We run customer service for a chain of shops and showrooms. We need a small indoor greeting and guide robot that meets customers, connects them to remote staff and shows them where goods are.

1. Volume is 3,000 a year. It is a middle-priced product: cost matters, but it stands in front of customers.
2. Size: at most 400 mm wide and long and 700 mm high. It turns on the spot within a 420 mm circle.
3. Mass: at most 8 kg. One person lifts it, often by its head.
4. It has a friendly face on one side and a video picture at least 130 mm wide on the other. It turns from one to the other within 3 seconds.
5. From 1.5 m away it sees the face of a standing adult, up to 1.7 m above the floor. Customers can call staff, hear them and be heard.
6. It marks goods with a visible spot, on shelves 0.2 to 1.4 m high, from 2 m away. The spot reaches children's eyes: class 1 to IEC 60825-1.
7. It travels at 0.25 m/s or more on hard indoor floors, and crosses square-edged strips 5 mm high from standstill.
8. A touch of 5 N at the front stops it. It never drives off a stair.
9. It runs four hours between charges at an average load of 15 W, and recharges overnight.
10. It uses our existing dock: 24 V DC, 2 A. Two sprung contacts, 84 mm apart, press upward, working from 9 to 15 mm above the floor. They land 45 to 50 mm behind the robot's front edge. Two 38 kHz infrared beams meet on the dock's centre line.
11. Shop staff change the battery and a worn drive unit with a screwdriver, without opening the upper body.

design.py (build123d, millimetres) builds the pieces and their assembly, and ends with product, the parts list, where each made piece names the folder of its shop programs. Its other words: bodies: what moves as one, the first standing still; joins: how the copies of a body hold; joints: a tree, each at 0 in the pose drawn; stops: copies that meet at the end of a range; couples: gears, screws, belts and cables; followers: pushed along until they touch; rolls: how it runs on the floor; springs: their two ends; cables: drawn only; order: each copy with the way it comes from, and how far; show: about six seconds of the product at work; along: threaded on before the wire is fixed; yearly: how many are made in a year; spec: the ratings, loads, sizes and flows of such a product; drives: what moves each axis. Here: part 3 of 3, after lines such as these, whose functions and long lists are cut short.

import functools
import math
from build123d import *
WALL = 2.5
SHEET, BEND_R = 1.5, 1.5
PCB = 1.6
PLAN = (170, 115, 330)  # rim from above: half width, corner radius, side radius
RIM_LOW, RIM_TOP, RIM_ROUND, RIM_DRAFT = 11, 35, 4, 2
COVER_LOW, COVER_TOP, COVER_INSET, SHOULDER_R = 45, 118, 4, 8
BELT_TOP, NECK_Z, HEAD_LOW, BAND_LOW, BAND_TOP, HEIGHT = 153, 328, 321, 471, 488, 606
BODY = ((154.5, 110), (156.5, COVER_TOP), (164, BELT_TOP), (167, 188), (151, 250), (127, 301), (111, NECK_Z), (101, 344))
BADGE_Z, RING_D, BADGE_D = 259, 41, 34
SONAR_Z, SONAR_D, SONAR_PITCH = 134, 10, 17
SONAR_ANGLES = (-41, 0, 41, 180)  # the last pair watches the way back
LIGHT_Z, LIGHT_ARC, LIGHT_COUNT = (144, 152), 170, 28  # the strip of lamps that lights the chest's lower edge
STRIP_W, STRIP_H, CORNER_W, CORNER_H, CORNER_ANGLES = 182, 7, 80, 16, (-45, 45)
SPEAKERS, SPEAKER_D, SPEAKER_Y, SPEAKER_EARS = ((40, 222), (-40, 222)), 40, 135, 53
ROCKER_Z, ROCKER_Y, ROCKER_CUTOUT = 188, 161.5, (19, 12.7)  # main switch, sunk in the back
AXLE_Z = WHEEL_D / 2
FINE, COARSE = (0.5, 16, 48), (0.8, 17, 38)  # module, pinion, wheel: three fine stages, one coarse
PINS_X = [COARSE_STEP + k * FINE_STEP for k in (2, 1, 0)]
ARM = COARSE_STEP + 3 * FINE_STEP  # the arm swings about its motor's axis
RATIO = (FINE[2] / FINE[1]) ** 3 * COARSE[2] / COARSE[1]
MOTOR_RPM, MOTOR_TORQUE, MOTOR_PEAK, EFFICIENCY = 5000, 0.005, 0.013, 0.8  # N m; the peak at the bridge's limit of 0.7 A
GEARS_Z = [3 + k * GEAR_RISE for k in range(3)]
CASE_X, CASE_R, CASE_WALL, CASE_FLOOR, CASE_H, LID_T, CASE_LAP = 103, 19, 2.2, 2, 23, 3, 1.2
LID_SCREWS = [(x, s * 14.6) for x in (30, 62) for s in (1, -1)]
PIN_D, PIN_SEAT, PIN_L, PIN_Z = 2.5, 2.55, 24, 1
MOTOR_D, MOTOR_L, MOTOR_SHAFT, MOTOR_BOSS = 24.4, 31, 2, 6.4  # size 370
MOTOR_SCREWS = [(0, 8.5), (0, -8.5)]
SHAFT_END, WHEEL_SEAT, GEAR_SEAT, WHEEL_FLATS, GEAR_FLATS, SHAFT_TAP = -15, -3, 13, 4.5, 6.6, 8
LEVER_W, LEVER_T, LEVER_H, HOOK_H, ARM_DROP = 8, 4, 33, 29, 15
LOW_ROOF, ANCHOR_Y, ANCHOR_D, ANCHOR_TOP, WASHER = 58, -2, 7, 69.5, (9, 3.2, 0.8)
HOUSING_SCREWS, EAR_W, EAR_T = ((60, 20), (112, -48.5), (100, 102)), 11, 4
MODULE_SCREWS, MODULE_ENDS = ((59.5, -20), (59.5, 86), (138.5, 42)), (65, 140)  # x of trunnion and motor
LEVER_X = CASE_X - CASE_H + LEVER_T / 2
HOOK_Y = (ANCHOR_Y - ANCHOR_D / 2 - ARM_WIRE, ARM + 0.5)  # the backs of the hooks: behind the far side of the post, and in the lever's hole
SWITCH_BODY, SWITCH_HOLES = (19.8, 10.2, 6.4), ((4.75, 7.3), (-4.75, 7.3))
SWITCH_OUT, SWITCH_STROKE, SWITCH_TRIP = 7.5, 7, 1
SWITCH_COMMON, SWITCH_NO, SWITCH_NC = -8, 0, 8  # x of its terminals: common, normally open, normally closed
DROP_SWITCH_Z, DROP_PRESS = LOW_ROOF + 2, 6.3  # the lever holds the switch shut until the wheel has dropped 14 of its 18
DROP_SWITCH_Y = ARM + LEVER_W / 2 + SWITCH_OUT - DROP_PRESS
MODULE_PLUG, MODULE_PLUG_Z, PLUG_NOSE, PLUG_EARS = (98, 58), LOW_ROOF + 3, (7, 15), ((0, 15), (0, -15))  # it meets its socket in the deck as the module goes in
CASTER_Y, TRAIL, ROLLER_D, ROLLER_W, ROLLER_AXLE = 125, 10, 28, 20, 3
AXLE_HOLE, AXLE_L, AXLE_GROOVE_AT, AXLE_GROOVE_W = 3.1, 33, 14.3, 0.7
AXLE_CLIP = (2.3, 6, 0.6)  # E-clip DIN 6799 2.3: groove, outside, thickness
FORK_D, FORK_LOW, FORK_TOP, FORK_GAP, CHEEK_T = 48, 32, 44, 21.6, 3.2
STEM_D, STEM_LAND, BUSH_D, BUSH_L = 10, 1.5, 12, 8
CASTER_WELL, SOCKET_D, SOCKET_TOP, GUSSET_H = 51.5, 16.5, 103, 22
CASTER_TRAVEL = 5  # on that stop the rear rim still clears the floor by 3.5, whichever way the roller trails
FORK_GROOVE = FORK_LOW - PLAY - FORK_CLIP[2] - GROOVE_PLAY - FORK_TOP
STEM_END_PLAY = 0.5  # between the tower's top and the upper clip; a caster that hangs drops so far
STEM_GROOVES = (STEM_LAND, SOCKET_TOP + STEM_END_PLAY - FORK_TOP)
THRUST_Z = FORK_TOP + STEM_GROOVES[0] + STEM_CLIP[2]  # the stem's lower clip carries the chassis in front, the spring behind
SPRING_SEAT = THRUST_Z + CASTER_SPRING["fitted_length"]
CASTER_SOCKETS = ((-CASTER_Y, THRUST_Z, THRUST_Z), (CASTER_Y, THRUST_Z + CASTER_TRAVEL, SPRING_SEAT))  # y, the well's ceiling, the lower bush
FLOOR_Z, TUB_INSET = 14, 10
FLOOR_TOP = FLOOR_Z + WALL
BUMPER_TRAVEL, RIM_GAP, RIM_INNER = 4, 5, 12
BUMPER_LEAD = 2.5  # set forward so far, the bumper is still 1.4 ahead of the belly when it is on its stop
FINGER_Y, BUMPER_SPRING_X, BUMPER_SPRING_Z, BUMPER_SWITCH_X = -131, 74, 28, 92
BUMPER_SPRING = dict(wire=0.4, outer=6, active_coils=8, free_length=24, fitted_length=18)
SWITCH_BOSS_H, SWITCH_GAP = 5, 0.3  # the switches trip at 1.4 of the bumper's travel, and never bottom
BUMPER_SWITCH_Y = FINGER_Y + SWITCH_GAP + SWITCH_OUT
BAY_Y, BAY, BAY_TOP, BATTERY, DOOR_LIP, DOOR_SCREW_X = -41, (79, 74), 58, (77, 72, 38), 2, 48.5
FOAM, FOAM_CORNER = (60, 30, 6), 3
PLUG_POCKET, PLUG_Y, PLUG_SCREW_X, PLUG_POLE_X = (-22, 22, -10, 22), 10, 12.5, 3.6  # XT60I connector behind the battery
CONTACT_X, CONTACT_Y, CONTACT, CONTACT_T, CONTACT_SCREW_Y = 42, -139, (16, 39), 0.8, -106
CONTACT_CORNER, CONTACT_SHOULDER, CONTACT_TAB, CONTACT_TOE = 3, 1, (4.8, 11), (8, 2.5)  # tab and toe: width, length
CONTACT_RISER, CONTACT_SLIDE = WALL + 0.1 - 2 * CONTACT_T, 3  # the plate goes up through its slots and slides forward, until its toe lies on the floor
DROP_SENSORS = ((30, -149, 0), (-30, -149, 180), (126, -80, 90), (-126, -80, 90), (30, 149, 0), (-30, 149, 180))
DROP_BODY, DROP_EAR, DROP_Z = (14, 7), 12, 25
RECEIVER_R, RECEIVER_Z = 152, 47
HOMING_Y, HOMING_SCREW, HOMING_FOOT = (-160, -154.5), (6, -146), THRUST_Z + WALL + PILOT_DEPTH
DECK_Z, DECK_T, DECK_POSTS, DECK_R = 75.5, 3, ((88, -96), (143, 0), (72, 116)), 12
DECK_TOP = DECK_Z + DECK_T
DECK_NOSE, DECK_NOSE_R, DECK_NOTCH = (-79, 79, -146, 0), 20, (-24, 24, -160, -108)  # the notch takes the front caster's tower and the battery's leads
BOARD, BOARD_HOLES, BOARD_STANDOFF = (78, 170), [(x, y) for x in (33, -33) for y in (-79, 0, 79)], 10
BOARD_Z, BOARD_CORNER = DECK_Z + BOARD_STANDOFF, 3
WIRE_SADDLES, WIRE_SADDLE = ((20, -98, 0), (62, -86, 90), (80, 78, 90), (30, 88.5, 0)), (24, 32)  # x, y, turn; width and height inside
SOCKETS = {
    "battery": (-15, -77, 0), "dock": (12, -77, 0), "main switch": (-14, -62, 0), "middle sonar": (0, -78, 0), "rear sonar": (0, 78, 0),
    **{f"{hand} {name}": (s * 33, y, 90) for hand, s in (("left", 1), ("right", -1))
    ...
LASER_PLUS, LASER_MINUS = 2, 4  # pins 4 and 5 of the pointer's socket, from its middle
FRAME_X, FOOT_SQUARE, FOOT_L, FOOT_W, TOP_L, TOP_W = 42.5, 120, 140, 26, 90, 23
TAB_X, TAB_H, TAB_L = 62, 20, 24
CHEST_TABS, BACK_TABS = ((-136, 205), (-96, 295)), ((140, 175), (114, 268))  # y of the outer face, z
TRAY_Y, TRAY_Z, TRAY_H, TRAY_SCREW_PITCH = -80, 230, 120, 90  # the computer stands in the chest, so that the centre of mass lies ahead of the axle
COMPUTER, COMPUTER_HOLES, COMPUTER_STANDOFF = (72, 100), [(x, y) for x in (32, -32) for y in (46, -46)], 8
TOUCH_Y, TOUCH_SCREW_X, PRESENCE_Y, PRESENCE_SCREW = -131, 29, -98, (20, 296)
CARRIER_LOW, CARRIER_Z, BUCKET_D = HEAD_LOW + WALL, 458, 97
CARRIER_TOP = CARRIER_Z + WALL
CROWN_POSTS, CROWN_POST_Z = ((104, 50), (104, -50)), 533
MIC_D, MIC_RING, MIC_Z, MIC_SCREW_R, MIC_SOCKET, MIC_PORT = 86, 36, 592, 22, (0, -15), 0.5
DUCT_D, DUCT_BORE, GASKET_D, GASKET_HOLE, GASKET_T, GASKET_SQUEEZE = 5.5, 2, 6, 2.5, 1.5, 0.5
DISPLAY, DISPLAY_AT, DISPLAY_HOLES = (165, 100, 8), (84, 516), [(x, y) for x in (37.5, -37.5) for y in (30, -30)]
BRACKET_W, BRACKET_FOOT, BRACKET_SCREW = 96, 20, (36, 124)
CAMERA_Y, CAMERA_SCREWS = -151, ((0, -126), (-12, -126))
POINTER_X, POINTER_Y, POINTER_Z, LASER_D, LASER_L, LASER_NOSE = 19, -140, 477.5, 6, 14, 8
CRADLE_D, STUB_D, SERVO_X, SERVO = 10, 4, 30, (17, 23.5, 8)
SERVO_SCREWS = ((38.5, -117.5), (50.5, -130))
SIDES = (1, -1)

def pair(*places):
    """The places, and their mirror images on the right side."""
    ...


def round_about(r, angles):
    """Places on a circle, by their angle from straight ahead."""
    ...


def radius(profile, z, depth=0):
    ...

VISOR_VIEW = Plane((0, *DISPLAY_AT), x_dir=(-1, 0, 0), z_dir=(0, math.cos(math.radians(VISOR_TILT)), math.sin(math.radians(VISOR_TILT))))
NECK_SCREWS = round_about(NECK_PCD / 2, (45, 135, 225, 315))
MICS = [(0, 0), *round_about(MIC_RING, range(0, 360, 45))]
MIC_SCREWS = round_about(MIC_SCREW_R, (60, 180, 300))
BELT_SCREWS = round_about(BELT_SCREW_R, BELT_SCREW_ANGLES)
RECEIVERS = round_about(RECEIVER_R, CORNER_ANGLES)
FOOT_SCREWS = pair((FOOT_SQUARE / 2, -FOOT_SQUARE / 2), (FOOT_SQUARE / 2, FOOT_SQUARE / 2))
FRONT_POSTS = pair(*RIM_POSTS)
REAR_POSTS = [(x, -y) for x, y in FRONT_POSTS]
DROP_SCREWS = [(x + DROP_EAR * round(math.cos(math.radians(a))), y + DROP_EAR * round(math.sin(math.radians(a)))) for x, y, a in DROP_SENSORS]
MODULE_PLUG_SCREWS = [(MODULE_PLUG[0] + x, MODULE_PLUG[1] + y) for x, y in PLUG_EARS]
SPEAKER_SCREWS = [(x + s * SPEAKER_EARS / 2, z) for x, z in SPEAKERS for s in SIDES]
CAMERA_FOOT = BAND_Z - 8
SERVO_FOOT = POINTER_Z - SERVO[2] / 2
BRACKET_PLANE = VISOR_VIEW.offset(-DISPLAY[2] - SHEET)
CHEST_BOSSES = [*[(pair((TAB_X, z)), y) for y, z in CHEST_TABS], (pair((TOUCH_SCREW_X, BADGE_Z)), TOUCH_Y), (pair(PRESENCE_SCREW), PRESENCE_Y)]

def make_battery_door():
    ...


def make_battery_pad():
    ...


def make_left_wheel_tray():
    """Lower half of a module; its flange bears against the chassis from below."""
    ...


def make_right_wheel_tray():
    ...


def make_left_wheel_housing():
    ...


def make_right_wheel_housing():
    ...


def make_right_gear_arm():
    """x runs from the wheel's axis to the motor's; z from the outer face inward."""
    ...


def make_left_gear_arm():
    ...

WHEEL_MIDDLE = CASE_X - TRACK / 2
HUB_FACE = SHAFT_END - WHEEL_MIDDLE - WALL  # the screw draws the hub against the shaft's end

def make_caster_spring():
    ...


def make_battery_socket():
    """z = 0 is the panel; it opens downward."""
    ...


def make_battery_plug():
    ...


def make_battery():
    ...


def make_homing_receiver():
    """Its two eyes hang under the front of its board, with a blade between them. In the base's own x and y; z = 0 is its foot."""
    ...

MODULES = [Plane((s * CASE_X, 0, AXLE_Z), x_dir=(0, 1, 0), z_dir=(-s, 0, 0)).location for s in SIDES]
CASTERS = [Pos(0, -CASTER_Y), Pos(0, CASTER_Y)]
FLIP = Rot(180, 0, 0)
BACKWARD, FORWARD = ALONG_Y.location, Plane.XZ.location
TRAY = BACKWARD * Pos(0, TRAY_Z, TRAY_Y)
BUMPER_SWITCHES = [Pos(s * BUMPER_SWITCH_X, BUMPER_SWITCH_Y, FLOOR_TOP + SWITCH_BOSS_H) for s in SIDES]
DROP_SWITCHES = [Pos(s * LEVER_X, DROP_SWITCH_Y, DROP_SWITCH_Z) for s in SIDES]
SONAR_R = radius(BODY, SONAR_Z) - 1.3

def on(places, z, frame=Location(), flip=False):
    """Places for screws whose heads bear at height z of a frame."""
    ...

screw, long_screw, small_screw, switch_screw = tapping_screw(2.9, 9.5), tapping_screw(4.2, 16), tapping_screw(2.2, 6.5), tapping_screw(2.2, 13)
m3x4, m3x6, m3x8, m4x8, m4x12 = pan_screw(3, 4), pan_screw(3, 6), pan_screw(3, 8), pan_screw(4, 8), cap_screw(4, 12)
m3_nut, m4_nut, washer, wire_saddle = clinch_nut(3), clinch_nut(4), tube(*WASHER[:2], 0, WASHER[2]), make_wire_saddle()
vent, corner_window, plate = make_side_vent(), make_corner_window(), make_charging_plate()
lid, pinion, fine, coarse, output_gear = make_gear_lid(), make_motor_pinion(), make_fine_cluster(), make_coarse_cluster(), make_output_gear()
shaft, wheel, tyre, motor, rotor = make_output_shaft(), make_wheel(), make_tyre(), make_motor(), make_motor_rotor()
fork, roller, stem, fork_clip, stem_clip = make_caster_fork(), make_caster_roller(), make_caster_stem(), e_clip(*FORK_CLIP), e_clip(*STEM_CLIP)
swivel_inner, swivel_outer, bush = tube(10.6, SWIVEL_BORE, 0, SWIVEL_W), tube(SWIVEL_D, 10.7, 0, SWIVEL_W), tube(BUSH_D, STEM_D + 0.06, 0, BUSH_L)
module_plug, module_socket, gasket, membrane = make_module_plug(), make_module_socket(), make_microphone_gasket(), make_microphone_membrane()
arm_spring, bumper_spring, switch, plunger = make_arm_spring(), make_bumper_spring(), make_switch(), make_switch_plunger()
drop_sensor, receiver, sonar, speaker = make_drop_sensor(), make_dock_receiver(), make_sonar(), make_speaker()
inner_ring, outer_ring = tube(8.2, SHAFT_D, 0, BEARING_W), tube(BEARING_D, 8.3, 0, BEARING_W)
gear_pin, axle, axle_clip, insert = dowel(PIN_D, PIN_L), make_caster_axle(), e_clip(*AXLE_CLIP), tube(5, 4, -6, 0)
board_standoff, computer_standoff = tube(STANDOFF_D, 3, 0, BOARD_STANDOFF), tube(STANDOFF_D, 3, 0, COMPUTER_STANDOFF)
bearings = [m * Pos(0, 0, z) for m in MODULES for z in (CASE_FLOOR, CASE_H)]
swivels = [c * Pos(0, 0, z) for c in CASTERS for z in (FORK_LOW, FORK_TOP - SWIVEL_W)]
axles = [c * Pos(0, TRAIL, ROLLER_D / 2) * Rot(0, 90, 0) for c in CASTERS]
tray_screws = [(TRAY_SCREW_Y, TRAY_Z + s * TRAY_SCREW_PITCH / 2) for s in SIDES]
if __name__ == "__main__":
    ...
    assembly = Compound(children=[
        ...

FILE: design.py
        Pos(0, BAY_Y, FLOOR_Z + DOOR_LIP) * make_battery(),  # Battery-1
        Pos(0, PLUG_Y, BAY_TOP) * make_battery_socket(),  # Battery socket-1
        Pos(0, PLUG_Y, BAY_TOP) * make_battery_plug(),  # Battery plug-1
        *[Pos(s * x, y, DECK_TOP) * Rot(0, 0, a) * wire_saddle for s in SIDES for x, y, a in WIRE_SADDLES],  # Wire saddle
        Pos(0, BAY_Y, BAY_TOP - FOAM[2]) * make_battery_pad(),  # Battery pad-1
        Pos(0, BAY_Y, FLOOR_Z) * make_battery_door(),  # Battery door-1
        *[Pos(s * CONTACT_X, CONTACT_Y, FLOOR_Z - CONTACT_T) * plate for s in SIDES],  # Charging plate
        *[Pos(x, y, DROP_Z) * Rot(0, 0, a) * drop_sensor for x, y, a in DROP_SENSORS],  # Drop sensor
        *[Rot(0, 0, a) * Pos(0, -RECEIVER_R, RECEIVER_Z) * receiver for a in CORNER_ANGLES],  # Dock receiver
        Pos(0, 0, HOMING_FOOT) * make_homing_receiver(),  # Homing receiver-1
        *[BACKWARD * Pos(-s * BUMPER_SPRING_X, BUMPER_SPRING_Z, FINGER_Y - 0.05) * bumper_spring for s in SIDES],  # Bumper spring
        *[place * switch for place in BUMPER_SWITCHES + DROP_SWITCHES],  # Switch
        *[place * plunger for place in BUMPER_SWITCHES + [p * Pos(0, DROP_PRESS) for p in DROP_SWITCHES]],  # Switch plunger
        *[place * module_plug for place in on(pair(MODULE_PLUG), MODULE_PLUG_Z)],  # Module plug
        *[place * module_socket for place in on(pair(MODULE_PLUG), DECK_TOP)],  # Module socket
        Location() * make_left_wheel_tray(),  # Left wheel tray-1
        Location() * make_right_wheel_tray(),  # Right wheel tray-1
        Location() * make_left_wheel_housing(),  # Left wheel housing-1
        Location() * make_right_wheel_housing(),  # Right wheel housing-1
        MODULES[0] * make_left_gear_arm(),  # Left gear arm-1
        MODULES[1] * make_right_gear_arm(),  # Right gear arm-1
        *[m * lid for m in MODULES],  # Gear lid
        *[m * Pos(ARM, 0) * motor for m in MODULES],  # Motor
        *[m * Pos(ARM, 0) * rotor for m in MODULES],  # Motor rotor
        *[m * Pos(ARM, 0, GEARS_Z[0] - 0.5) * pinion for m in MODULES],  # Motor pinion
        *[m * Pos(x, 0, z) * fine for m in MODULES for x, z in zip(PINS_X[:2], GEARS_Z)],  # Fine cluster
        *[m * Pos(PINS_X[2], 0, GEARS_Z[2]) * coarse for m in MODULES],  # Coarse cluster
        *[m * Pos(0, 0, GEAR_SEAT) * output_gear for m in MODULES],  # Output gear
        *[m * Pos(x, 0, PIN_Z) * gear_pin for m in MODULES for x in PINS_X],  # Gear pin
        *[m * shaft for m in MODULES],  # Output shaft
        *[place * inner_ring for place in bearings],  # Bearing inner ring
        *[place * outer_ring for place in bearings],  # Bearing outer ring
        *[m * Pos(0, 0, WHEEL_MIDDLE) * wheel for m in MODULES],  # Wheel
        *[m * Pos(0, 0, WHEEL_MIDDLE) * tyre for m in MODULES],  # Tyre
        *[BACKWARD * Pos(-s * LEVER_X, AXLE_Z + HOOK_H, HOOK_Y[0]) * arm_spring for s in SIDES],  # Arm spring
        *[c * fork for c in CASTERS],  # Caster fork
        *[place * roller for place in axles],  # Caster roller
        *[place * axle for place in axles],  # Caster axle
        *[place * Pos(0, 0, z) * Rot(0, 0, 90) * axle_clip for place in axles for z in (AXLE_GROOVE_AT, -AXLE_GROOVE_AT - AXLE_CLIP[2])],  # Axle clip
        *[c * Pos(0, 0, FORK_TOP) * stem for c in CASTERS],  # Caster stem
        *[place * swivel_inner for place in swivels],  # Swivel inner ring
        *[place * swivel_outer for place in swivels],  # Swivel outer ring
        *[c * Pos(0, 0, FORK_TOP + FORK_GROOVE) * Rot(0, 0, 90) * fork_clip for c in CASTERS],  # Fork clip
        *[c * Pos(0, 0, FORK_TOP + z) * Rot(0, 0, 90) * stem_clip for c in CASTERS for z in STEM_GROOVES],  # Caster clip
        *[Pos(0, y, z) * bush for y, _, low in CASTER_SOCKETS for z in (low, SOCKET_TOP - BUSH_L)],  # Caster bush
        CASTERS[1] * Pos(0, 0, THRUST_Z) * make_caster_spring(),  # Caster spring-1
        *[place * insert for place in on(NECK_SCREWS, CARRIER_LOW + 9)],  # Neck insert
        *[place * board_standoff for place in on(BOARD_HOLES, DECK_Z)],  # Board standoff
        *[place * computer_standoff for place in on(COMPUTER_HOLES, 0, TRAY)],  # Computer standoff
        *[place * m4_nut for place in on(FOOT_SCREWS, DECK_Z, flip=True)],  # Foot nut
        *[place * m3_nut for s in SIDES for place in on(tray_screws, s * (FRAME_X - SHEET), Plane.YZ.location, s > 0)],  # Tray nut
        *[place * m3_nut for y, z in BACK_TABS for place in on(pair((-TAB_X, z)), y - SHEET, BACKWARD, True)],  # Back nut
        *[place * washer for place in on(pair((LEVER_X, ANCHOR_Y)), ANCHOR_TOP)],  # Anchor washer
        *[place * screw for place in on(pair(*MODULE_SCREWS), FLOOR_Z - WALL, flip=True)],  # Module screw
        *[place * screw for place in on(pair((PLUG_SCREW_X, PLUG_Y)), BAY_TOP - 2, flip=True)],  # Socket screw
        *[place * m3x4 for m in MODULES for place in on(MOTOR_SCREWS, CASE_FLOOR, m * Pos(ARM, 0))],  # Motor screw
        *[place * screw for m in MODULES for place in on(LID_SCREWS, CASE_H + LID_T, m)],  # Lid screw
        *[m * Pos(0, 0, WHEEL_MIDDLE + HUB_FACE) * FLIP * m3x8 for m in MODULES],  # Wheel screw
        *[place * screw for place in on(pair(*HOUSING_SCREWS), AXLE_Z + EAR_T)],  # Housing screw
        *[place * screw for place in on(pair((LEVER_X, ANCHOR_Y)), ANCHOR_TOP + WASHER[2])],  # Anchor screw
        *[place * switch_screw for p in BUMPER_SWITCHES + DROP_SWITCHES for place in on(SWITCH_HOLES, SWITCH_BODY[2], p)],  # Switch screw
        *[place * small_screw for place in on(pair(*MODULE_PLUG_SCREWS), MODULE_PLUG_Z + PCB)],  # Plug screw
        *[place * m3x6 for place in on(pair(*MODULE_PLUG_SCREWS), DECK_TOP + PCB)],  # Deck screw
        *[place * screw for place in on(DROP_SCREWS, DROP_Z + PCB) + on(RECEIVERS, RECEIVER_Z + PCB) + on(pair(HOMING_SCREW), HOMING_FOOT + PCB)],  # Sensor screw
        *[place * screw for place in on(pair((CONTACT_X, CONTACT_SCREW_Y)), FLOOR_Z - CONTACT_T, flip=True)],  # Plate screw
        *[place * screw for place in on(pair((DOOR_SCREW_X, BAY_Y)), FLOOR_Z - WALL, flip=True)],  # Door screw
        *[place * screw for place in on(FRONT_POSTS + REAR_POSTS, COVER_LOW)],  # Trim screw
        *[place * m3x6 for place in on(BOARD_HOLES, BOARD_Z + PCB)],  # Board screw
        *[place * long_screw for place in on(pair(*DECK_POSTS), DECK_Z - 3, flip=True)],  # Cover screw
        *[place * screw for place in on(BELT_SCREWS, COVER_TOP + WALL)],  # Belt screw
        *[place * m4x8 for place in on(FOOT_SCREWS, DECK_TOP + SHEET)],  # Foot screw
        *[place * m3x6 for s in SIDES for place in on(tray_screws, s * (FRAME_X + SHEET), Plane.YZ.location, s < 0)],  # Tray screw
        *[place * m3x6 for place in on(COMPUTER_HOLES, COMPUTER_STANDOFF + PCB, TRAY)],  # Computer screw
        *[place * m4x12 for place in on(NECK_SCREWS, HEAD_LOW - SHEET, flip=True)],  # Neck screw
        *[place * screw for y, z in CHEST_TABS for place in on(pair((TAB_X, z)), y + SHEET, BACKWARD)],  # Chest screw
        *[place * screw for places, y in CHEST_BOSSES[2:] for place in on(places, y + PCB, BACKWARD)],  # Chest sensor screw
        *[place * m3x6 for y, z in BACK_TABS for place in on(pair((TAB_X, z)), y + WALL, BACKWARD)],  # Back screw
        *[place * screw for place in on(SPEAKER_SCREWS, SPEAKER_Y - PCB, BACKWARD, True)],  # Speaker screw
        *[place * screw for place in on(pair(*CROWN_POSTS), CROWN_POST_Z - WALL, flip=True)],  # Crown screw
        *[place * small_screw for place in on(MIC_SCREWS, MIC_Z - PCB, flip=True)],  # Microphone screw
        *[place * small_screw for place in on(CAMERA_SCREWS, CAMERA_FOOT + PCB) + on(SERVO_SCREWS, SERVO_FOOT + PCB)],  # Optics screw
        *[place * screw for place in on(pair(BRACKET_SCREW), CARRIER_TOP + SHEET)],  # Bracket screw
        *[place * m3x6 for place in on(DISPLAY_HOLES, 0, BRACKET_PLANE.location, True)],  # Display screw
    ])


# ================================================================ product
def copies(name, count, first=1):
    return [f"{name}-{k}" for k in range(first, first + count)]


def made(name, material, finish, **more):
    return {name: {"folder": name.lower().replace(" ", "_"), "material": material, "finish": finish, **more}}


def bought(name, what, finish=None, grams=None, **more):
    return {name: {"bought": what, **({"finish": finish, "grams": grams} if finish else {}), **more}}

def tapped(d, pitch, places, z0, z1):
    return [{"male": False, "d": d, "pitch": pitch, "from": [x, y, z0], "to": [x, y, z1]} for x, y in places]


def put(names, way=None, travel=None, **more):
    names = [names] if isinstance(names, str) else names
    return {"put": names, **({"from": list(way), "travel": travel} if way else {}), **more}


WHITE, BLUE, GREY, BLACK, DARK = "#f4f4f2 plastic", "#0b8fdc plastic", "#74767c plastic", "#141416 plastic", "#1c1016 plastic"
POM, ZINC_SHEET, LIGHT, YELLOW = "acetal (POM)", "galvanised steel DX51D", "#b4b6ba plastic", "#e8b818 plastic"
MOTOR = "DC motor 370, 12 V, 5000 rpm, 5 mNm, with knurled shaft and Hall encoder"
SERVO_NAME, SWITCH = "metal-gear wing servo 5 V, 0.2 Nm", f"long-stroke detector switch 30 V 0.1 A, 0.5 N, stroke {SWITCH_STROKE} mm, makes at {SWITCH_TRIP} mm"
X, Y, Z, BELOW = (1, 0, 0), (0, 1, 0), (0, 0, 1), (0, 0, -1)
AHEAD = (0, -1, 0)
HANDS = (("left", 1, 1), ("right", -1, 2))

pieces = {
    **made("Crown", "ABS", WHITE), **made("Visor", "PC", DARK), **made("Band", "ABS", GREY), **made("Face shell", "ABS", WHITE),
    **made("Left eye", "PC", BLACK), **made("Right eye", "PC", BLACK),
    **made("Smile", "PC", "#3a3a40 plastic"), **made("Head carrier", "ABS", BLACK), **made("Pointer cradle", "ABS", BLACK),
    **made("Display bracket", "aluminium 5052-H32", "aluminium"), **made("Microphone board", "FR4", "green"), **made("Microphone gasket", "foam", "black foam"),
    **made("Chest shell", "ABS", BLUE),  # the translucent grade, MABS
    **made("Back shell", "ABS", WHITE), **made("Bow tie", "PC", BLACK), **made("Chest ring", "PC", "#cfe6fa plastic"),
    **made("Call button", "ABS", BLUE), **made("Side vent", "ABS", BLACK), **made("Belt", "ABS", WHITE),
    **made("Left frame side", ZINC_SHEET, "zinc steel"), **made("Right frame side", ZINC_SHEET, "zinc steel"), **made("Computer tray", ZINC_SHEET, "zinc steel"),
    **made("Base cover", "ABS", WHITE), **made("Corner window", "PC", "#2a0c14 plastic"), **made("Front strip", "PC", DARK), **made("Trim ring", "ABS", "#8a8c92 plastic"),
    **made("Bumper", "ABS", BLACK), **made("Rear rim", "ABS", BLACK), **made("Chassis", "ABS", "#4a4c50 plastic"), **made("Battery door", "ABS", "#4a4c50 plastic"),
    **made("Battery pad", "foam", "black foam"), **made("Charging plate", "brass C260", "nickel"), **made("Deck", ZINC_SHEET, "zinc steel"), **made("Base board", "FR4", "green"),
    **made("Left wheel tray", "ABS", LIGHT), **made("Right wheel tray", "ABS", LIGHT), **made("Left wheel housing", "ABS", LIGHT), **made("Right wheel housing", "ABS", LIGHT),
    **made("Left gear arm", "PA6-GF30", BLACK), **made("Right gear arm", "PA6-GF30", BLACK), **made("Gear lid", "PA6-GF30", BLACK),
    **made("Motor pinion", "PA6", "#e8dfc4 plastic"), **made("Fine cluster", POM, WHITE), **made("Coarse cluster", "PA6", "#e8dfc4 plastic"), **made("Output gear", POM, WHITE),
    **made("Output shaft", "stainless steel 303", "stainless steel"), **made("Wheel", "ABS", GREY), **made("Tyre", "TPU", "black rubber"),
    **made("Caster fork", "PA6-GF30", BLACK), **made("Caster roller", POM, BLACK), **made("Caster stem", "stainless steel 303", "stainless steel"),
    **made("Caster axle", "stainless steel 303", "stainless steel"),
    **made("Arm spring", "spring steel", "steel"), **made("Bumper spring", "spring steel", "steel"), **made("Caster spring", "spring steel", "steel"),
    **bought("Motor", MOTOR, "zinc steel", 56, threads=tapped(3, 0.5, MOTOR_SCREWS, 0, -3)), **bought("Motor rotor", MOTOR, "steel", 3),
    **bought("Pointer servo", SERVO_NAME, BLACK, 8), **bought("Servo output", SERVO_NAME, "steel", 1),
    **bought("Switch", SWITCH, BLACK, 1.5), **bought("Switch plunger", SWITCH, "#c0281e plastic", 0.1),
    **bought("Battery", "lithium-ion battery pack 4S2P 18650, 14.4 V 5 Ah, with protection board, thermistor and thermal fuse", "#1f5fc0 plastic", 400),
    **bought("Computer", "Pico-ITX computer board 5 V 5 W with Wi-Fi, audio amplifier and heat sink", "green", 110),
    **bought("Display", "7 inch TFT display module 800 x 480, 5 V 2 W", BLACK, 220, threads=tapped(3, 0.5, DISPLAY_HOLES, -DISPLAY[2], 5.5 - DISPLAY[2])),
    **bought("Camera", "USB camera module 1280 x 720, 100 degrees, 5 V", BLACK, 10), **bought("Laser", "laser module 6 x 14, 650 nm, 0.39 mW, class 1, 5 V", "brass", 2),
    **bought("Speaker", "loudspeaker 40 mm, 4 ohm, 3 W", BLACK, 45), **bought("Sonar", "ultrasonic range sensor module 40 kHz, 3.3 V", BLACK, 6),
    **bought("Drop sensor", "infrared drop sensor module 3.3 V", BLACK, 2), **bought("Dock receiver", "infrared receiver module 38 kHz, 3.3 V", BLACK, 2),
    **bought("Homing receiver", "twin infrared receiver module for docking, 38 kHz, 3.3 V", BLACK, 3),
    **bought("Microphone membrane", f"self-adhesive acoustic vent {DUCT_D} mm, hydrophobic ePTFE membrane", WHITE, 0.01),
    **bought("Touch sensor", "capacitive touch key module 3.3 V with six white LEDs", "green", 7), **bought("Presence sensor", "infrared presence sensor module 3.3 V", "green", 7),
    **bought("Main switch", "SWITCH rocker"), **bought("Bearing inner ring", "BEARING 686"), **bought("Bearing outer ring", "BEARING 686"),  # bought sealed on both sides (2RS), against floor dust
    **bought("Gear pin", f"ISO2338 {PIN_D}x{PIN_L}"), **bought("Axle clip", "DIN6799 2.3"), **bought("Fork clip", "DIN6799 6"), **bought("Caster clip", "DIN6799 8"),
    **bought("Swivel inner ring", "BEARING 688"), **bought("Swivel outer ring", "BEARING 688"),  # bought sealed on both sides (2RS), against floor dust
    **bought("Caster bush", f"self-lubricating polymer plain bush {STEM_D} x {BUSH_D} x {BUSH_L}", GREY, 0.4),
    **bought("Light strip", f"self-adhesive side-view LED strip, {LIGHT_COUNT} blue LEDs, 5 V 1.2 W", WHITE, 5),
    **bought("Battery socket", "XT60I panel socket, 2 poles 30 A and a signal pin, screw flange with holes 25 apart", YELLOW, 6),
    **bought("Battery plug", "XT60I plug, 2 poles 30 A and a signal pin", YELLOW, 3),
    **bought("Module plug", "keyed blind-mate plug, 8 poles 2 A, with screw flange", BLACK, 2),
    **bought("Module socket", "keyed blind-mate panel socket, 8 poles 2 A, floating 1 mm, with screw flange", BLACK, 3),
    **bought("Wire saddle", "self-adhesive nylon wire saddle, 24 x 32 inside", WHITE, 1), **bought("Anchor washer", "large washer 3.2 x 9 x 0.8 to ISO 7093", "zinc steel", 0.35),
    **bought("Foot nut", "CLINCH M4"), **bought("Tray nut", "CLINCH M3"), **bought("Back nut", "CLINCH M3"),
    **bought("Neck insert", "INSERT M4x6"), **bought("Board standoff", f"STANDOFF M3x{BOARD_STANDOFF}"), **bought("Computer standoff", f"STANDOFF M3x{COMPUTER_STANDOFF}"),
    # Motor and wheel screws are bought with a locking patch
    **{f"{use} screw": {"bought": size} for size, uses in {
        "TAPPING 2.9x9.5": ("Lid", "Housing", "Module", "Socket", "Anchor", "Sensor", "Plate", "Door", "Trim", "Belt", "Chest", "Chest sensor", "Speaker", "Crown", "Bracket"),
        "TAPPING 2.2x6.5": ("Microphone", "Optics", "Plug"), "TAPPING 2.2x13": ("Switch",), "TAPPING 4.2x16": ("Cover",),
        "ISO7045 M3x4": ("Motor",), "ISO7045 M3x6": ("Board", "Deck", "Tray", "Computer", "Back", "Display"), "ISO7045 M3x8": ("Wheel",),
        "ISO7045 M4x8": ("Foot",), "ISO4762 M4x12": ("Neck",)}.items() for use in uses},
}

bodies = {"trunk": ["Chassis-1"], "bumper": ["Bumper-1"], "pointer": ["Servo output-1", "Pointer cradle-1", "Laser-1"],
          "rear stem": ["Caster stem-2", "Caster spring-1", "Fork clip-2", *copies("Caster clip", 2, 3), *copies("Swivel inner ring", 2, 3)]}
# The band and the inlays are cemented; pad, gaskets, membranes, light strip and wire saddles are self-adhesive.
joins = [[a, b, "glue"] for a, b in (
    ("Visor-1", "Crown-1"), ("Left eye-1", "Face shell-1"), ("Right eye-1", "Face shell-1"), ("Smile-1", "Face shell-1"), ("Bow tie-1", "Chest shell-1"),
    ("Chest ring-1", "Chest shell-1"), ("Call button-1", "Chest ring-1"), ("Side vent-1", "Chest shell-1"), ("Side vent-2", "Chest shell-1"),
    ("Corner window-1", "Base cover-1"), ("Corner window-2", "Base cover-1"), ("Front strip-1", "Base cover-1"), ("Battery pad-1", "Chassis-1"),
    ("Band-1", "Crown-1"), ("Light strip-1", "Belt-1"), *[(c, "Microphone board-1") for c in copies("Microphone gasket", len(MICS))],
    *[(c, "Crown-1") for c in copies("Microphone membrane", len(MICS))],
    ("Laser-1", "Pointer cradle-1"), *[(c, "Belt-1") for c in copies("Sonar", len(SONAR_ANGLES))], *[(c, "Deck-1") for c in copies("Wire saddle", 8)])]
joins += [[a, b, "press"] for a, b in (
    ("Pointer cradle-1", "Servo output-1"),  # the spline carries the torque; the carrier's saddle keeps the cradle on it
    ("Main switch-1", "Back shell-1"),  # it snaps in by its own barbs
    ("Battery plug-1", "Battery socket-1"),  # held by its sprung contacts and pulled by hand
    *[(c, "Head carrier-1") for c in copies("Neck insert", 4)],  # knurled and set hot
    *[(c, "Chassis-1") for c in copies("Caster bush", 4)],
    # self-clinching nuts and standoffs
    *[(c, "Deck-1") for c in copies("Board standoff", 6) + copies("Foot nut", 4)],
    *[(c, "Computer tray-1") for c in copies("Computer standoff", 4) + copies("Tray nut", 4)],
    *zip(copies("Back nut", 4), ["Left frame side-1", "Right frame side-1"] * 2))]
joints = [
    {"name": "bumper", "type": "slide", "on": "trunk", "moves": "bumper", "at": [0, -PLAN[0], RIM_TOP], "axis": Y, "range": [0, BUMPER_TRAVEL]},
    {"name": "pointer tilt", "type": "hinge", "on": "trunk", "moves": "pointer", "at": [POINTER_X, POINTER_Y, POINTER_Z], "axis": [-1, 0, 0], "range": [-10, 30]},
    {"name": "rear caster lift", "type": "slide", "on": "trunk", "moves": "rear stem", "at": [0, CASTER_Y, FORK_TOP], "axis": Z, "range": [-STEM_END_PLAY, CASTER_TRAVEL]},
]
stops = [{"joint": "bumper", "at": at, "between": ["Bumper-1", "Chassis-1"]} for at in (0, BUMPER_TRAVEL)]
stops += [{"joint": "rear caster lift", "at": -STEM_END_PLAY, "between": ["Caster clip-4", "Chassis-1"]}, {"joint": "rear caster lift", "at": CASTER_TRAVEL, "between": ["Caster clip-3", "Chassis-1"]}]
springs = [{"copy": "Caster spring-1", "from": ["rear stem", [0, CASTER_Y, THRUST_Z]], "to": ["trunk", [0, CASTER_Y, SPRING_SEAT]]}]
drives = [{"joint": "pointer tilt", "by": ["Pointer servo-1", "Servo output-1"], "rated": 0.07, "peak": 0.2, "speed": 60}]
couples, followers, order = [], [], []

for end, y, k, carrier in (("front", -CASTER_Y, 1, "trunk"), ("rear", CASTER_Y, 2, "rear stem")):
    clips, inner, outer = (copies(name, 2, 2 * k - 1) for name in ("Axle clip", "Swivel inner ring", "Swivel outer ring"))
    bodies |= {f"{end} fork": [f"Caster fork-{k}", f"Caster axle-{k}", *clips, *outer], f"{end} roller": [f"Caster roller-{k}"]}
    joins += [[ring, f"Caster {seat}-{k}", "press"] for seat, rings in (("fork", outer), ("stem", inner)) for ring in rings]
    joints += [{"name": f"{end} swivel", "type": "hinge", "on": carrier, "moves": f"{end} fork", "at": [0, y, FORK_LOW], "axis": Z},
               {"name": f"{end} roller", "type": "hinge", "on": f"{end} fork", "moves": f"{end} roller", "at": [0, y + TRAIL, ROLLER_D / 2], "axis": X}]
    # A caster is pressed together upside down, in a nest that backs the stem's end and the upper bearing's outer ring, so that the balls take no press force.
    order.append({"group": f"{end} caster", "steps": [
        put(f"Caster stem-{k}"), put([inner[1], outer[1]], BELOW, 20),  # by a sleeve on the inner ring
        put(f"Caster fork-{k}", BELOW, 20), put([inner[0], outer[0]], BELOW, 30),  # by a flat sleeve on both rings
        put([f"Fork clip-{k}", f"Caster clip-{2 * k - 1}"], AHEAD, 35), put(f"Caster roller-{k}", BELOW, 30), put(f"Caster axle-{k}", X, 45), put(clips, AHEAD, 40),
        *[put("Caster spring-1", Z, 65)] * (end == "rear")]})

for hand, s, k in HANDS:
    arm, housing = f"{hand.title()} gear arm-1", f"{hand.title()} wheel housing-1"
    inward, out = (-s, 0, 0), (s, 0, 0)
    first, second = copies("Fine cluster", 2, 2 * k - 1)
    inner, outer = copies("Bearing inner ring", 2, 2 * k - 1), copies("Bearing outer ring", 2, 2 * k - 1)
    pins, lid_screws, motor_screws = copies("Gear pin", 3, 3 * k - 2), copies("Lid screw", 4, 4 * k - 3), copies("Motor screw", 2, 2 * k - 1)
    bodies |= {
        f"{hand} arm": [arm, f"Gear lid-{k}", f"Motor-{k}", *outer, *pins, *lid_screws, *motor_screws],
        f"{hand} wheel": [f"Output shaft-{k}", f"Output gear-{k}", f"Wheel-{k}", f"Tyre-{k}", f"Wheel screw-{k}", *inner],
        f"{hand} third gear": [f"Coarse cluster-{k}"], f"{hand} second gear": [second], f"{hand} first gear": [first],
        f"{hand} rotor": [f"Motor rotor-{k}", f"Motor pinion-{k}"],
        f"{hand} bumper switch": [f"Switch plunger-{k}"], f"{hand} wheel switch": [f"Switch plunger-{k + 2}"]}
    joins += [[f"Motor pinion-{k}", f"Motor rotor-{k}", "press"],
              [f"Output gear-{k}", f"Output shaft-{k}", "press"], [f"Tyre-{k}", f"Wheel-{k}", "overmould"],
              [outer[0], arm, "press"], [outer[1], f"Gear lid-{k}", "press"]]
    joints.append({"name": f"{hand} arm", "type": "hinge", "on": "trunk", "moves": f"{hand} arm", "at": [s * CASE_X, ARM, AXLE_Z], "axis": X, "range": [0, ARM_DROP], "lifted": True})
    train = [("wheel", 0, f"Output gear-{k}"), ("third gear", PINS_X[2], f"Coarse cluster-{k}"), ("second gear", PINS_X[1], second),
             ("first gear", PINS_X[0], first), ("rotor", ARM, f"Motor pinion-{k}")]
    joints += [{"name": f"{hand} {name}", "type": "hinge", "on": f"{hand} arm", "moves": f"{hand} {name}", "at": [s * LEVER_X, y, AXLE_Z], "axis": X} for name, y, _ in train]
    couples += [{"follows": f"{hand} {fast[0]}", "drive": f"{hand} {slow[0]}", "ratio": -stage[2] / stage[1], "between": [fast[2], slow[2]]}
                for slow, fast, stage in zip(train, train[1:], (COARSE, FINE, FINE, FINE))]
    drives.append({"joint": f"{hand} wheel", "by": [f"Motor-{k}", f"Motor rotor-{k}"], "speed": round(6 * MOTOR_RPM / RATIO),
                   "rated": round(MOTOR_TORQUE * RATIO * EFFICIENCY, 2), "peak": round(MOTOR_PEAK * RATIO * EFFICIENCY, 2)})
    stops += [{"joint": f"{hand} arm", "at": at, "between": [arm, housing]} for at in (0, ARM_DROP)]
    for name, n, place, travel, pusher in (("bumper", k, BUMPER_SWITCHES[k - 1], [0, SWITCH_STROKE], "Bumper-1"), ("wheel", k + 2, DROP_SWITCHES[k - 1], [-DROP_PRESS, SWITCH_STROKE - DROP_PRESS], arm)):
        joint = f"{hand} {name} switch"
        joints.append({"name": joint, "type": "slide", "on": "trunk", "moves": joint, "at": list(place.position + (0, 0, SWITCH_BODY[2] / 2)), "axis": Y, "range": travel})
        stops += [{"joint": joint, "at": at, "between": [f"Switch plunger-{n}", f"Switch-{n}"]} for at in travel]
        followers.append({"joint": joint, "between": [f"Switch plunger-{n}", pusher], "toward": -1})
    springs += [{"copy": f"Arm spring-{k}", "from": ["trunk", [s * LEVER_X, HOOK_Y[0], AXLE_Z + HOOK_H]], "to": [f"{hand} arm", [s * LEVER_X, HOOK_Y[1], AXLE_Z + HOOK_H]]},
                {"copy": f"Bumper spring-{k}", "from": ["bumper", [s * BUMPER_SPRING_X, FINGER_Y, BUMPER_SPRING_Z]],
                 "to": ["trunk", [s * BUMPER_SPRING_X, FINGER_Y + BUMPER_SPRING["fitted_length"], BUMPER_SPRING_Z]]}]
    order += [
        {"group": f"{hand} motor", "steps": [put([f"Motor-{k}", f"Motor rotor-{k}"])]},
        {"group": f"{hand} wheel", "steps": [put(f"Wheel-{k}"), put(f"Tyre-{k}", in_place="poured")]},  # the tyre is injected round the wheel
        {"group": f"{hand} lid", "steps": [put(f"Gear lid-{k}"), put([inner[1], outer[1]], out, 20)]},
        {"group": f"{hand} arm", "steps": [
            put(arm), put([inner[0], outer[0]], inward, 25), put(pins, inward, 25), put(f"@{hand} motor", out, 40), put(motor_screws, inward, 30), put(f"Motor pinion-{k}", inward, 25),
            put(first, inward, 25), put(second, inward, 25), put(f"Coarse cluster-{k}", inward, 25), put(f"Output shaft-{k}", inward, 45), put(f"Output gear-{k}", inward, 20),
            put(f"@{hand} lid", inward, 20), put(lid_screws, inward, 15), put(f"@{hand} wheel", out, 35), put(f"Wheel screw-{k}", out, 15)]},
        {"group": f"{hand} module", "steps": [
            put(f"{hand.title()} wheel tray-1"), put(f"@{hand} arm", Z, 45), put(housing, Z, 45), put(copies("Housing screw", 3, 3 * k - 2), Z, 45),
            put(f"Arm spring-{k}", Z, 20), put(f"Anchor washer-{k}", Z, 10), put(f"Anchor screw-{k}", Z, 15),  # hooked into the lever, then stretched over the post
            put([f"Switch-{k + 2}", f"Switch plunger-{k + 2}"], Z, 20), put(copies("Switch screw", 2, 2 * k + 3), Z, 20),
            put(f"Module plug-{k}", Z, 20), put(copies("Plug screw", 2, 2 * k - 1), Z, 20)]}]


def way(plane, sign=1):
    return [round(sign * v, 4) for v in plane.z_dir]


def inside(angle):
    return [round(-v, 4) for v in (*round_about(1, [angle])[0], 0)]


order += [
    put("Chassis-1"), put(copies("Caster bush", 4)[::2], BELOW, 60), put(copies("Caster bush", 4)[1::2], Z, 12),
    put("@front caster", BELOW, 100), put("Caster clip-2", AHEAD, 20), put("@rear caster", BELOW, 100), put("Caster clip-4", AHEAD, 20),
    put(copies("Charging plate", 2), path=[[0, CONTACT_SLIDE, 0], [0, 0, -15]]), put(copies("Plate screw", 2), BELOW, 15),
    put("Battery socket-1", BELOW, 55), put(copies("Socket screw", 2), BELOW, 55), put(copies("Drop sensor", 6), Z, 30), put(copies("Sensor screw", 6), Z, 20),
    *[put([f"Switch-{k}", f"Switch plunger-{k}"], Z, 20) for k in (1, 2)], put(copies("Switch screw", 4), Z, 20),
    put(copies("Bumper spring", 2), Z, 20),  # squeezed into their troughs, which keep them so
    put("Bumper-1", Z, 100), put("Rear rim-1", Z, 100), put("Trim ring-1", Z, 75), put(copies("Trim screw", 8), Z, 20),
    put([*copies("Dock receiver", 2), "Homing receiver-1"], Z, 20), put(copies("Sensor screw", 4, 7), Z, 20),
    # A wheel module brings its own leads, which end in its plug; it comes out again by its three screws alone.
    put("@left module", BELOW, 75), put("@right module", BELOW, 75), put(copies("Module screw", 6), BELOW, 15),
    {"group": "deck", "steps": [
        put("Deck-1"), put(copies("Board standoff", 6), BELOW, 15), put(copies("Foot nut", 4), BELOW, 10), put("Base board-1", Z, 10), put(copies("Board screw", 6), Z, 10),
        put(copies("Module socket", 2), Z, 20), put(copies("Deck screw", 4), Z, 15), put(copies("Wire saddle", 8), Z, 15)]},
    put("@deck", Z, 45),  # all leads of the base are laid and plugged now, before the cover goes on
    {"group": "base cover", "steps": [put("Base cover-1"), *[put(f"Corner window-{k}", inside(a), 25) for k, a in enumerate(CORNER_ANGLES, 1)], put("Front strip-1", Y, 20)]},
    put("@base cover", Z, 70), put(copies("Cover screw", 6), BELOW, 80),
    {"group": "belt", "steps": [put("Belt-1"), *[put(f"Sonar-{k}", inside(a), 15) for k, a in enumerate(SONAR_ANGLES, 1)], put("Light strip-1", Z, 15)]},
    put("@belt", Z, 15), put(copies("Belt screw", 6), Z, 45),
    *[{"group": f"{hand} side", "steps": [put(f"{hand.title()} frame side-1"), put([f"Back nut-{k}", f"Back nut-{k + 2}"], AHEAD, 8)]} for hand, _, k in HANDS],
    {"group": "frame", "steps": [
        put("Computer tray-1"), put(copies("Tray nut", 2), (-1, 0, 0), 8), put(copies("Tray nut", 2, 3), X, 8), put(copies("Computer standoff", 4), AHEAD, 12),
        put("Computer-1", Y, 20), put(copies("Computer screw", 4), Y, 20),
        put("@left side", X, 30), put(copies("Tray screw", 2), X, 12), put("@right side", (-1, 0, 0), 30), put(copies("Tray screw", 2, 3), (-1, 0, 0), 12)]},
    put("@frame", Z, 90), put(copies("Foot screw", 4), Z, 20),
    {"group": "display", "steps": [put("Display-1"), put("Display bracket-1", way(VISOR_VIEW, -1), 15), put(copies("Display screw", 4), way(VISOR_VIEW, -1), 12)]},
    {"group": "pointer", "steps": [put(["Pointer servo-1", "Servo output-1"]), put("Pointer cradle-1", (-1, 0, 0), 12), put("Laser-1", AHEAD, 18)]},
    {"group": "carrier", "steps": [
        put("Head carrier-1"), put(copies("Neck insert", 4), Z, 140), put("@pointer", Z, 20), put("Camera-1", Z, 20), put(copies("Optics screw", 4), Z, 25),
        put("@display", Z, 20), put(copies("Bracket screw", 2), Z, 15)]},
    {"group": "microphones", "steps": [put("Microphone board-1"), put(copies("Microphone gasket", len(MICS)), Z, 5)]},
    {"group": "crown", "steps": [
        put("Crown-1"), put("Visor-1", way(VISOR_VIEW, -1), 25), put(copies("Microphone membrane", len(MICS)), BELOW, 20),
        put("@microphones", BELOW, 20), put(copies("Microphone screw", 3), BELOW, 15), put("Band-1", BELOW, 15), put("@carrier", BELOW, 110), put(copies("Crown screw", 4), BELOW, 90)]},
    {"group": "face", "steps": [put("Face shell-1"), put("Left eye-1", Y, 15), put("Right eye-1", Y, 15), put("Smile-1", Y, 15)]},
    put("@face", Z, 20), put("@crown", Z, 160), put(copies("Neck screw", 4), BELOW, 20),
    {"group": "chest", "steps": [
        put("Chest shell-1"), put("Bow tie-1", Y, 30), put("Chest ring-1", Y, 25), put("Call button-1", AHEAD, 20),
        put("Touch sensor-1", Y, 20), put("Presence sensor-1", Y, 20), put(copies("Chest sensor screw", 4), Y, 15), put(copies("Side vent", 2), Y, 20)]},
    put("@chest", AHEAD, 180), put(copies("Chest screw", 4), Y, 15),  # by a driver 250 long, through the open back
    {"group": "back", "steps": [put("Back shell-1"), put(copies("Speaker", 2), AHEAD, 20), put(copies("Speaker screw", 4), AHEAD, 15), put("Main switch-1", Y, 25)]},
    put("@back", Y, 180), put(copies("Back screw", 4), Y, 30),
    put("Battery pad-1", BELOW, 50), put("Battery-1", BELOW, 50), put("Battery plug-1", BELOW, 45), put("Battery door-1", BELOW, 15), put(copies("Door screw", 2), BELOW, 15),
]

# ================================================================ wiring
BEND, SHEATH, LEAD, POLES = 3.6, "black rubber", LIGHT, ((1, "#c0281e plastic"), (-1, BLACK))
PAD_Z, NECK_RUN, UNDER_TRAY, UNDER_DECK = BOARD_Z + PCB, 302, TRAY_Z - TRAY_H / 2 - 12, DECK_Z - 12
COMPUTER_Y, LOWER_SOCKETS_Z = TRAY_Y + COMPUTER_STANDOFF, TRAY_Z - COMPUTER[1] / 2 + 5


def cable(d, finish, *corners, start="trunk"):
    """A lead along straight runs, bent round each corner with a radius of BEND diameters."""
    points, r = [Vector(c) for c in corners], BEND * d
    ways = [(b - a).normalized() for a, b in zip(points, points[1:])]
    through = [(start, points[0], ways[0])]
    for corner, before, after in zip(points[1:], ways, ways[1:]):
        half = math.radians(before.get_angle(after)) / 2
        through += [("trunk", corner - before * r * math.tan(half), before),
                    ("trunk", corner + (after - before).normalized() * r * (1 / math.cos(half) - 1), (before + after).normalized()),
                    ("trunk", corner + after * r * math.tan(half), after)]
    through.append(("trunk", points[-1], ways[-1]))
    return {"d": d, "finish": finish, "through": [[body, [round(v, 2) for v in at], [round(v, 4) for v in way]] for body, at, way in through]}


def rise(place, z):
    return [place, (*place[:2], z)]


def plug(name, z, pin=0):
    """The last run of a lead, from height z down into its socket of the base board."""
    x, y, turn = SOCKETS[name]
    x, y = (x, y + pin) if turn == 90 else (x + pin, y)
    return [(x, y, z), (x, y, PAD_Z)]


def from_computer(x):
    """From the computer's upper sockets to the neck."""
    return [*rise((x, COMPUTER_Y + 5, TRAY_Z + COMPUTER[1] / 2 - 1), NECK_RUN), (x, 0, NECK_RUN)]


def to_pointer(x, pin):
    """From the neck down to the base board."""
    return [(x, 0, NECK_RUN), *plug("pointer", NECK_RUN, pin)]


# Rails
#   14.4 V, 4 A: battery, XT60I plug, 4 A fuse F1, path switch Q1, main switch. The main switch cuts every load, the drives too.
#   24 V, 2 A from the dock, by the charging plates: it turns Q1 off and feeds the robot through D1, so that no load hangs on the battery.
#     Suppressor D2 and a capacitor take static discharges at the inlet; the gate of Q1 lies behind 10k and the 18 V zener D3.
#     Charger U6 gives the battery 1.5 A up to 16.6 V, stops at 0.15 A, and works only while the pack's thermistor reads 0 to 40 C.
#     It cuts back whenever the dock's current nears 2 A.
#   5 V, 5 A: step-down converter U1, which limits at 6.3 A or more. With everything on it gives 3.7 A, and 4.8 A at the peaks of loud sound:
#     computer 1, and through it display 0.4, camera 0.2, microphones 0.2 and speakers 1.2 (2.3 at the peaks); servo 0.2, light strip 0.24, laser 0.03, U2 0.2.
#   3.3 V, 0.2 A: regulator U2; feeds the controller U3, the encoders, the sonars and the small sensors.
# Loads and inputs, each with its cable and its socket of that name on the base board
#   left, right wheel: eight cores to the module's socket. Two for the motor, from bridge U4 or U5, pulsed down to 12 V and limited to 0.7 A;
#     four for the Hall encoder; two for the wheel switch, which opens when the wheel hangs, as a broken lead does; U3 then stops the drives.
#     4k7 hold all four bridge inputs low, so that the wheels have no power while U3 is in reset or blank
#   pointer: three cores to the servo on pins 1 to 3, pulsed by U3; two to the laser, red on pin 4 at 5 V and black on pin 5, switched by Q2
#   light: two wires to the strip, switched by Q3
#   left, right bumper: inputs of U3 with pull-ups, two wires each; U3 stops the drives
#   front, side and rear drop sensors, dock receivers, sonars and presence sensor: inputs of U3, three cores each; the touch key has a fourth for its lamps
#     So that the drop sensors see a stair in time, U3 holds travel to 0.25 m/s, and to 0.15 m/s after a reversal until the casters have swung round
#   homing: supply and the two eyes' outputs, four cores
#   computer: 5 V on two cores of 0.75 mm2 and 10 A contacts, and two for the serial line; display, camera and speakers plug into the computer, and so does the microphone board, as a USB sound device
# All four switches lie the same way up, and are wired on their common and normally open terminals
cables = [
    cable(4.5, SHEATH, (SOCKETS["computer"][0], COMPUTER_Y + 8, LOWER_SOCKETS_Z), *plug("computer", LOWER_SOCKETS_Z)),
    cable(2, LEAD, (0, 15 - SONAR_R, SONAR_Z), *plug("middle sonar", SONAR_Z)),
    cable(2, LEAD, (0, SONAR_R - 15, SONAR_Z), *plug("rear sonar", SONAR_Z)),
    cable(2, LEAD, (0, TOUCH_Y + PCB, BADGE_Z), *rise((0, -100, BADGE_Z), UNDER_TRAY), (0, -20, UNDER_TRAY), *plug("touch", UNDER_TRAY)),
    cable(2, LEAD, (-28, PRESENCE_Y + PCB, 305), (-28, -45, 305), *plug("presence", 270)),
    cable(2.4, LEAD, *rise((0, HOMING_Y[0] + 8, HOMING_FOOT + PCB), 108), (-23.5, -135, 108), (-23.5, 10, 108), *plug("homing", 108)),
    cable(3, SHEATH, *from_computer(-10), (-10, 0, 482), (0, -100, 482), (0, CAMERA_SCREWS[0][1] - 6, 482)),
    cable(3, SHEATH, *from_computer(-5.5), (-5.5, 0, 500), (*MIC_SOCKET, 550), (*MIC_SOCKET, MIC_Z - PCB)),
    cable(4, SHEATH, *from_computer(0), (0, 0, 440), *[VISOR_VIEW.from_local_coords((0, 0, -DISPLAY[2] - z)) for z in (40, 5)]),
    cable(3, SHEATH, *[(SERVO_X + 3, POINTER_Y + y, POINTER_Z + 2) for y in (SERVO[1] - 4.5, 55)], (5.5, 0, POINTER_Z + 2), *to_pointer(5.5, -2)),
]
for pin, d, finish in ((-1, 2.2, POLES[0][1]), (0, 1, YELLOW), (1, 2.2, BLACK)):  # the battery's plus, thermistor and minus
    x = PLUG_POLE_X * pin
    cables += [
        cable(d, finish, *rise((x, PLUG_Y, BAY_TOP - 18.5), 26), (x, BAY_Y + BATTERY[1] / 2, 26)),
        cable(d, finish, *[(x, y, BAY_TOP + 7) for y in (PLUG_Y - (2.2 if pin else 0.6), -67)], *rise((3 * pin - 17, -120, 69), 110), *plug("battery", 110, 4 * pin))]
for pole, finish in POLES:
    x, light_z, laser_pin = POINTER_X - pole, LIGHT_Z[0] + 3 + pole, LASER_PLUS if pole > 0 else LASER_MINUS
    cables += [
        cable(1.2, finish, *[(*round_about(r, [LIGHT_ARC / 2 - 1])[0], light_z) for r in (radius(BODY, light_z, WALL + 0.5), 120)], *plug("light", light_z, -pole)),
        cable(2.2, finish, *[(3.5 * pole, y, z) for y, z in ((ROCKER_Y - 17.1, ROCKER_Z), (120, ROCKER_Z), (112, 128), (30, 128))], *plug("main switch", 128, 2 * pole)),
        cable(1.8, finish, *rise((CONTACT_X * pole, CONTACT_Y + CONTACT[1] + 1.5 * CONTACT_T, FLOOR_Z + CONTACT_T + CONTACT_TAB[1]), UNDER_DECK),
              *rise((CONTACT_X * pole, DECK_NOSE[2] - 4, UNDER_DECK), 100), *[(21 * pole, y, 100) for y in (-112, -89)], *plug("dock", 100, 1.25 * pole)),
        cable(1, finish, (x, POINTER_Y + LASER_L - LASER_NOSE, POINTER_Z), (x, -105, POINTER_Z), (x, -75, 495), (10 - pole, 0, 495), *to_pointer(10 - pole, laser_pin), start="pointer")]
for hand, s, k in HANDS:
    side = lambda *corners: [(s * x, y, z) for x, y, z in corners]
    front, flank, rear = ((x, y, DROP_Z + PCB) for x, y, _ in DROP_SENSORS[::2])
    sonar_back, sonar_out = ((*round_about(r, SONAR_ANGLES[2:])[0], SONAR_Z) for r in (SONAR_R - 15, 105))
    cables += [
        cable(3, SHEATH, *side(*rise((CASE_X + MOTOR_L + PCB + 2, ARM, AXLE_Z + 11), MODULE_PLUG_Z + 2.5), (MODULE_PLUG[0] + 5, MODULE_PLUG[1], MODULE_PLUG_Z + 2.5)), start=f"{hand} arm"),
        cable(3.2, SHEATH, *side(*rise((*MODULE_PLUG, DECK_TOP + 5), 101), (92, 78, 101), (43, 81, 101)), *plug(f"{hand} wheel", 101)),
        cable(2, LEAD, *side(*rise(front, 105), (26, -110, 105), (26, -27, 105)), *plug(f"{hand} front drop", 105)),
        cable(2, LEAD, *side(*rise(flank, 103), (37, -78, 103)), *plug(f"{hand} side drop", 103)),
        cable(2, LEAD, *side(*rise(rear, 105), (26, 100, 105), (26, 60, 105)), *plug(f"{hand} rear drop", 105)),
        cable(2, LEAD, *side(*rise((*round_about(RECEIVER_R + 6.5, CORNER_ANGLES[1:])[0], RECEIVER_Z + PCB), 108), (104, -82, 108), (38, -78, 108)), *plug(f"{hand} receiver", 108)),
        cable(2, LEAD, *side(sonar_back, sonar_out, (62, -32, SONAR_Z)), *plug(f"{hand} sonar", SONAR_Z))]
    for pin, finish in POLES:
        terminal, lane, z = s * (SWITCH_NO if pin > 0 else SWITCH_COMMON), s * pin, DROP_SWITCH_Z + SWITCH_BODY[2] / 2
        cables += [
            cable(1.2, finish, *side(*[(SPEAKERS[0][0] - 8 + 2 * pin, y, SPEAKERS[0][1]) for y in (SPEAKER_Y - 18, 104)],
                                     *[(21 + pin, y, z) for y, z in ((104, 135), (80, 135), (80, LOWER_SOCKETS_Z), (COMPUTER_Y + 8, LOWER_SOCKETS_Z))])),
            cable(1.2, finish, *side(*rise((BUMPER_SWITCH_X + terminal, BUMPER_SWITCH_Y + SWITCH_BODY[1] + 2, FLOOR_TOP + SWITCH_BOSS_H + SWITCH_BODY[2] / 2 + 1), 97 + pin)),
                  *plug(f"{hand} bumper", 97 + pin, pin)),
            cable(1.2, finish, *side((LEVER_X + terminal, DROP_SWITCH_Y + SWITCH_BODY[1] + 3.3, z), (LEVER_X + terminal, 94 - lane, z),
                                     *[(MODULE_PLUG[0] + 10 - lane, y, z) for y in (94 - lane, 76)], (MODULE_PLUG[0] + 4 - lane, MODULE_PLUG[1] + PLUG_NOSE[1] / 2 + 1.5, z)))]

product = {
    "name": "Greeting and guide robot", "yearly": 3000, "pieces": pieces, "bodies": bodies, "joins": joins, "joints": joints, "stops": stops,
    "couples": couples, "followers": followers, "springs": springs, "drives": drives, "cables": cables, "order": order,
    "rolls": {"along": AHEAD, "wheels": [["left wheel", "Tyre-1"], ["right wheel", "Tyre-2"], ["front roller", "Caster roller-1"], ["rear roller", "Caster roller-2"]]},
    "show": [{"move": {"roll": 450}, "seconds": 2.2}, {"move": {"pointer tilt": 30}, "seconds": 0.7}, {"move": {"pointer tilt": -10}, "seconds": 0.8},
             {"move": {"roll": 400, "pointer tilt": 0, "front swivel": 180, "rear swivel": 180}, "seconds": 0.6}, {"move": {"roll": 0}, "seconds": 2}],
    "spec": {"size": [2 * PLAN[0], 2 * PLAN[0] + BUMPER_LEAD, HEIGHT], "grams": 6800, "volts": 14.4, "watts": 15, "run_hours": 4},
}
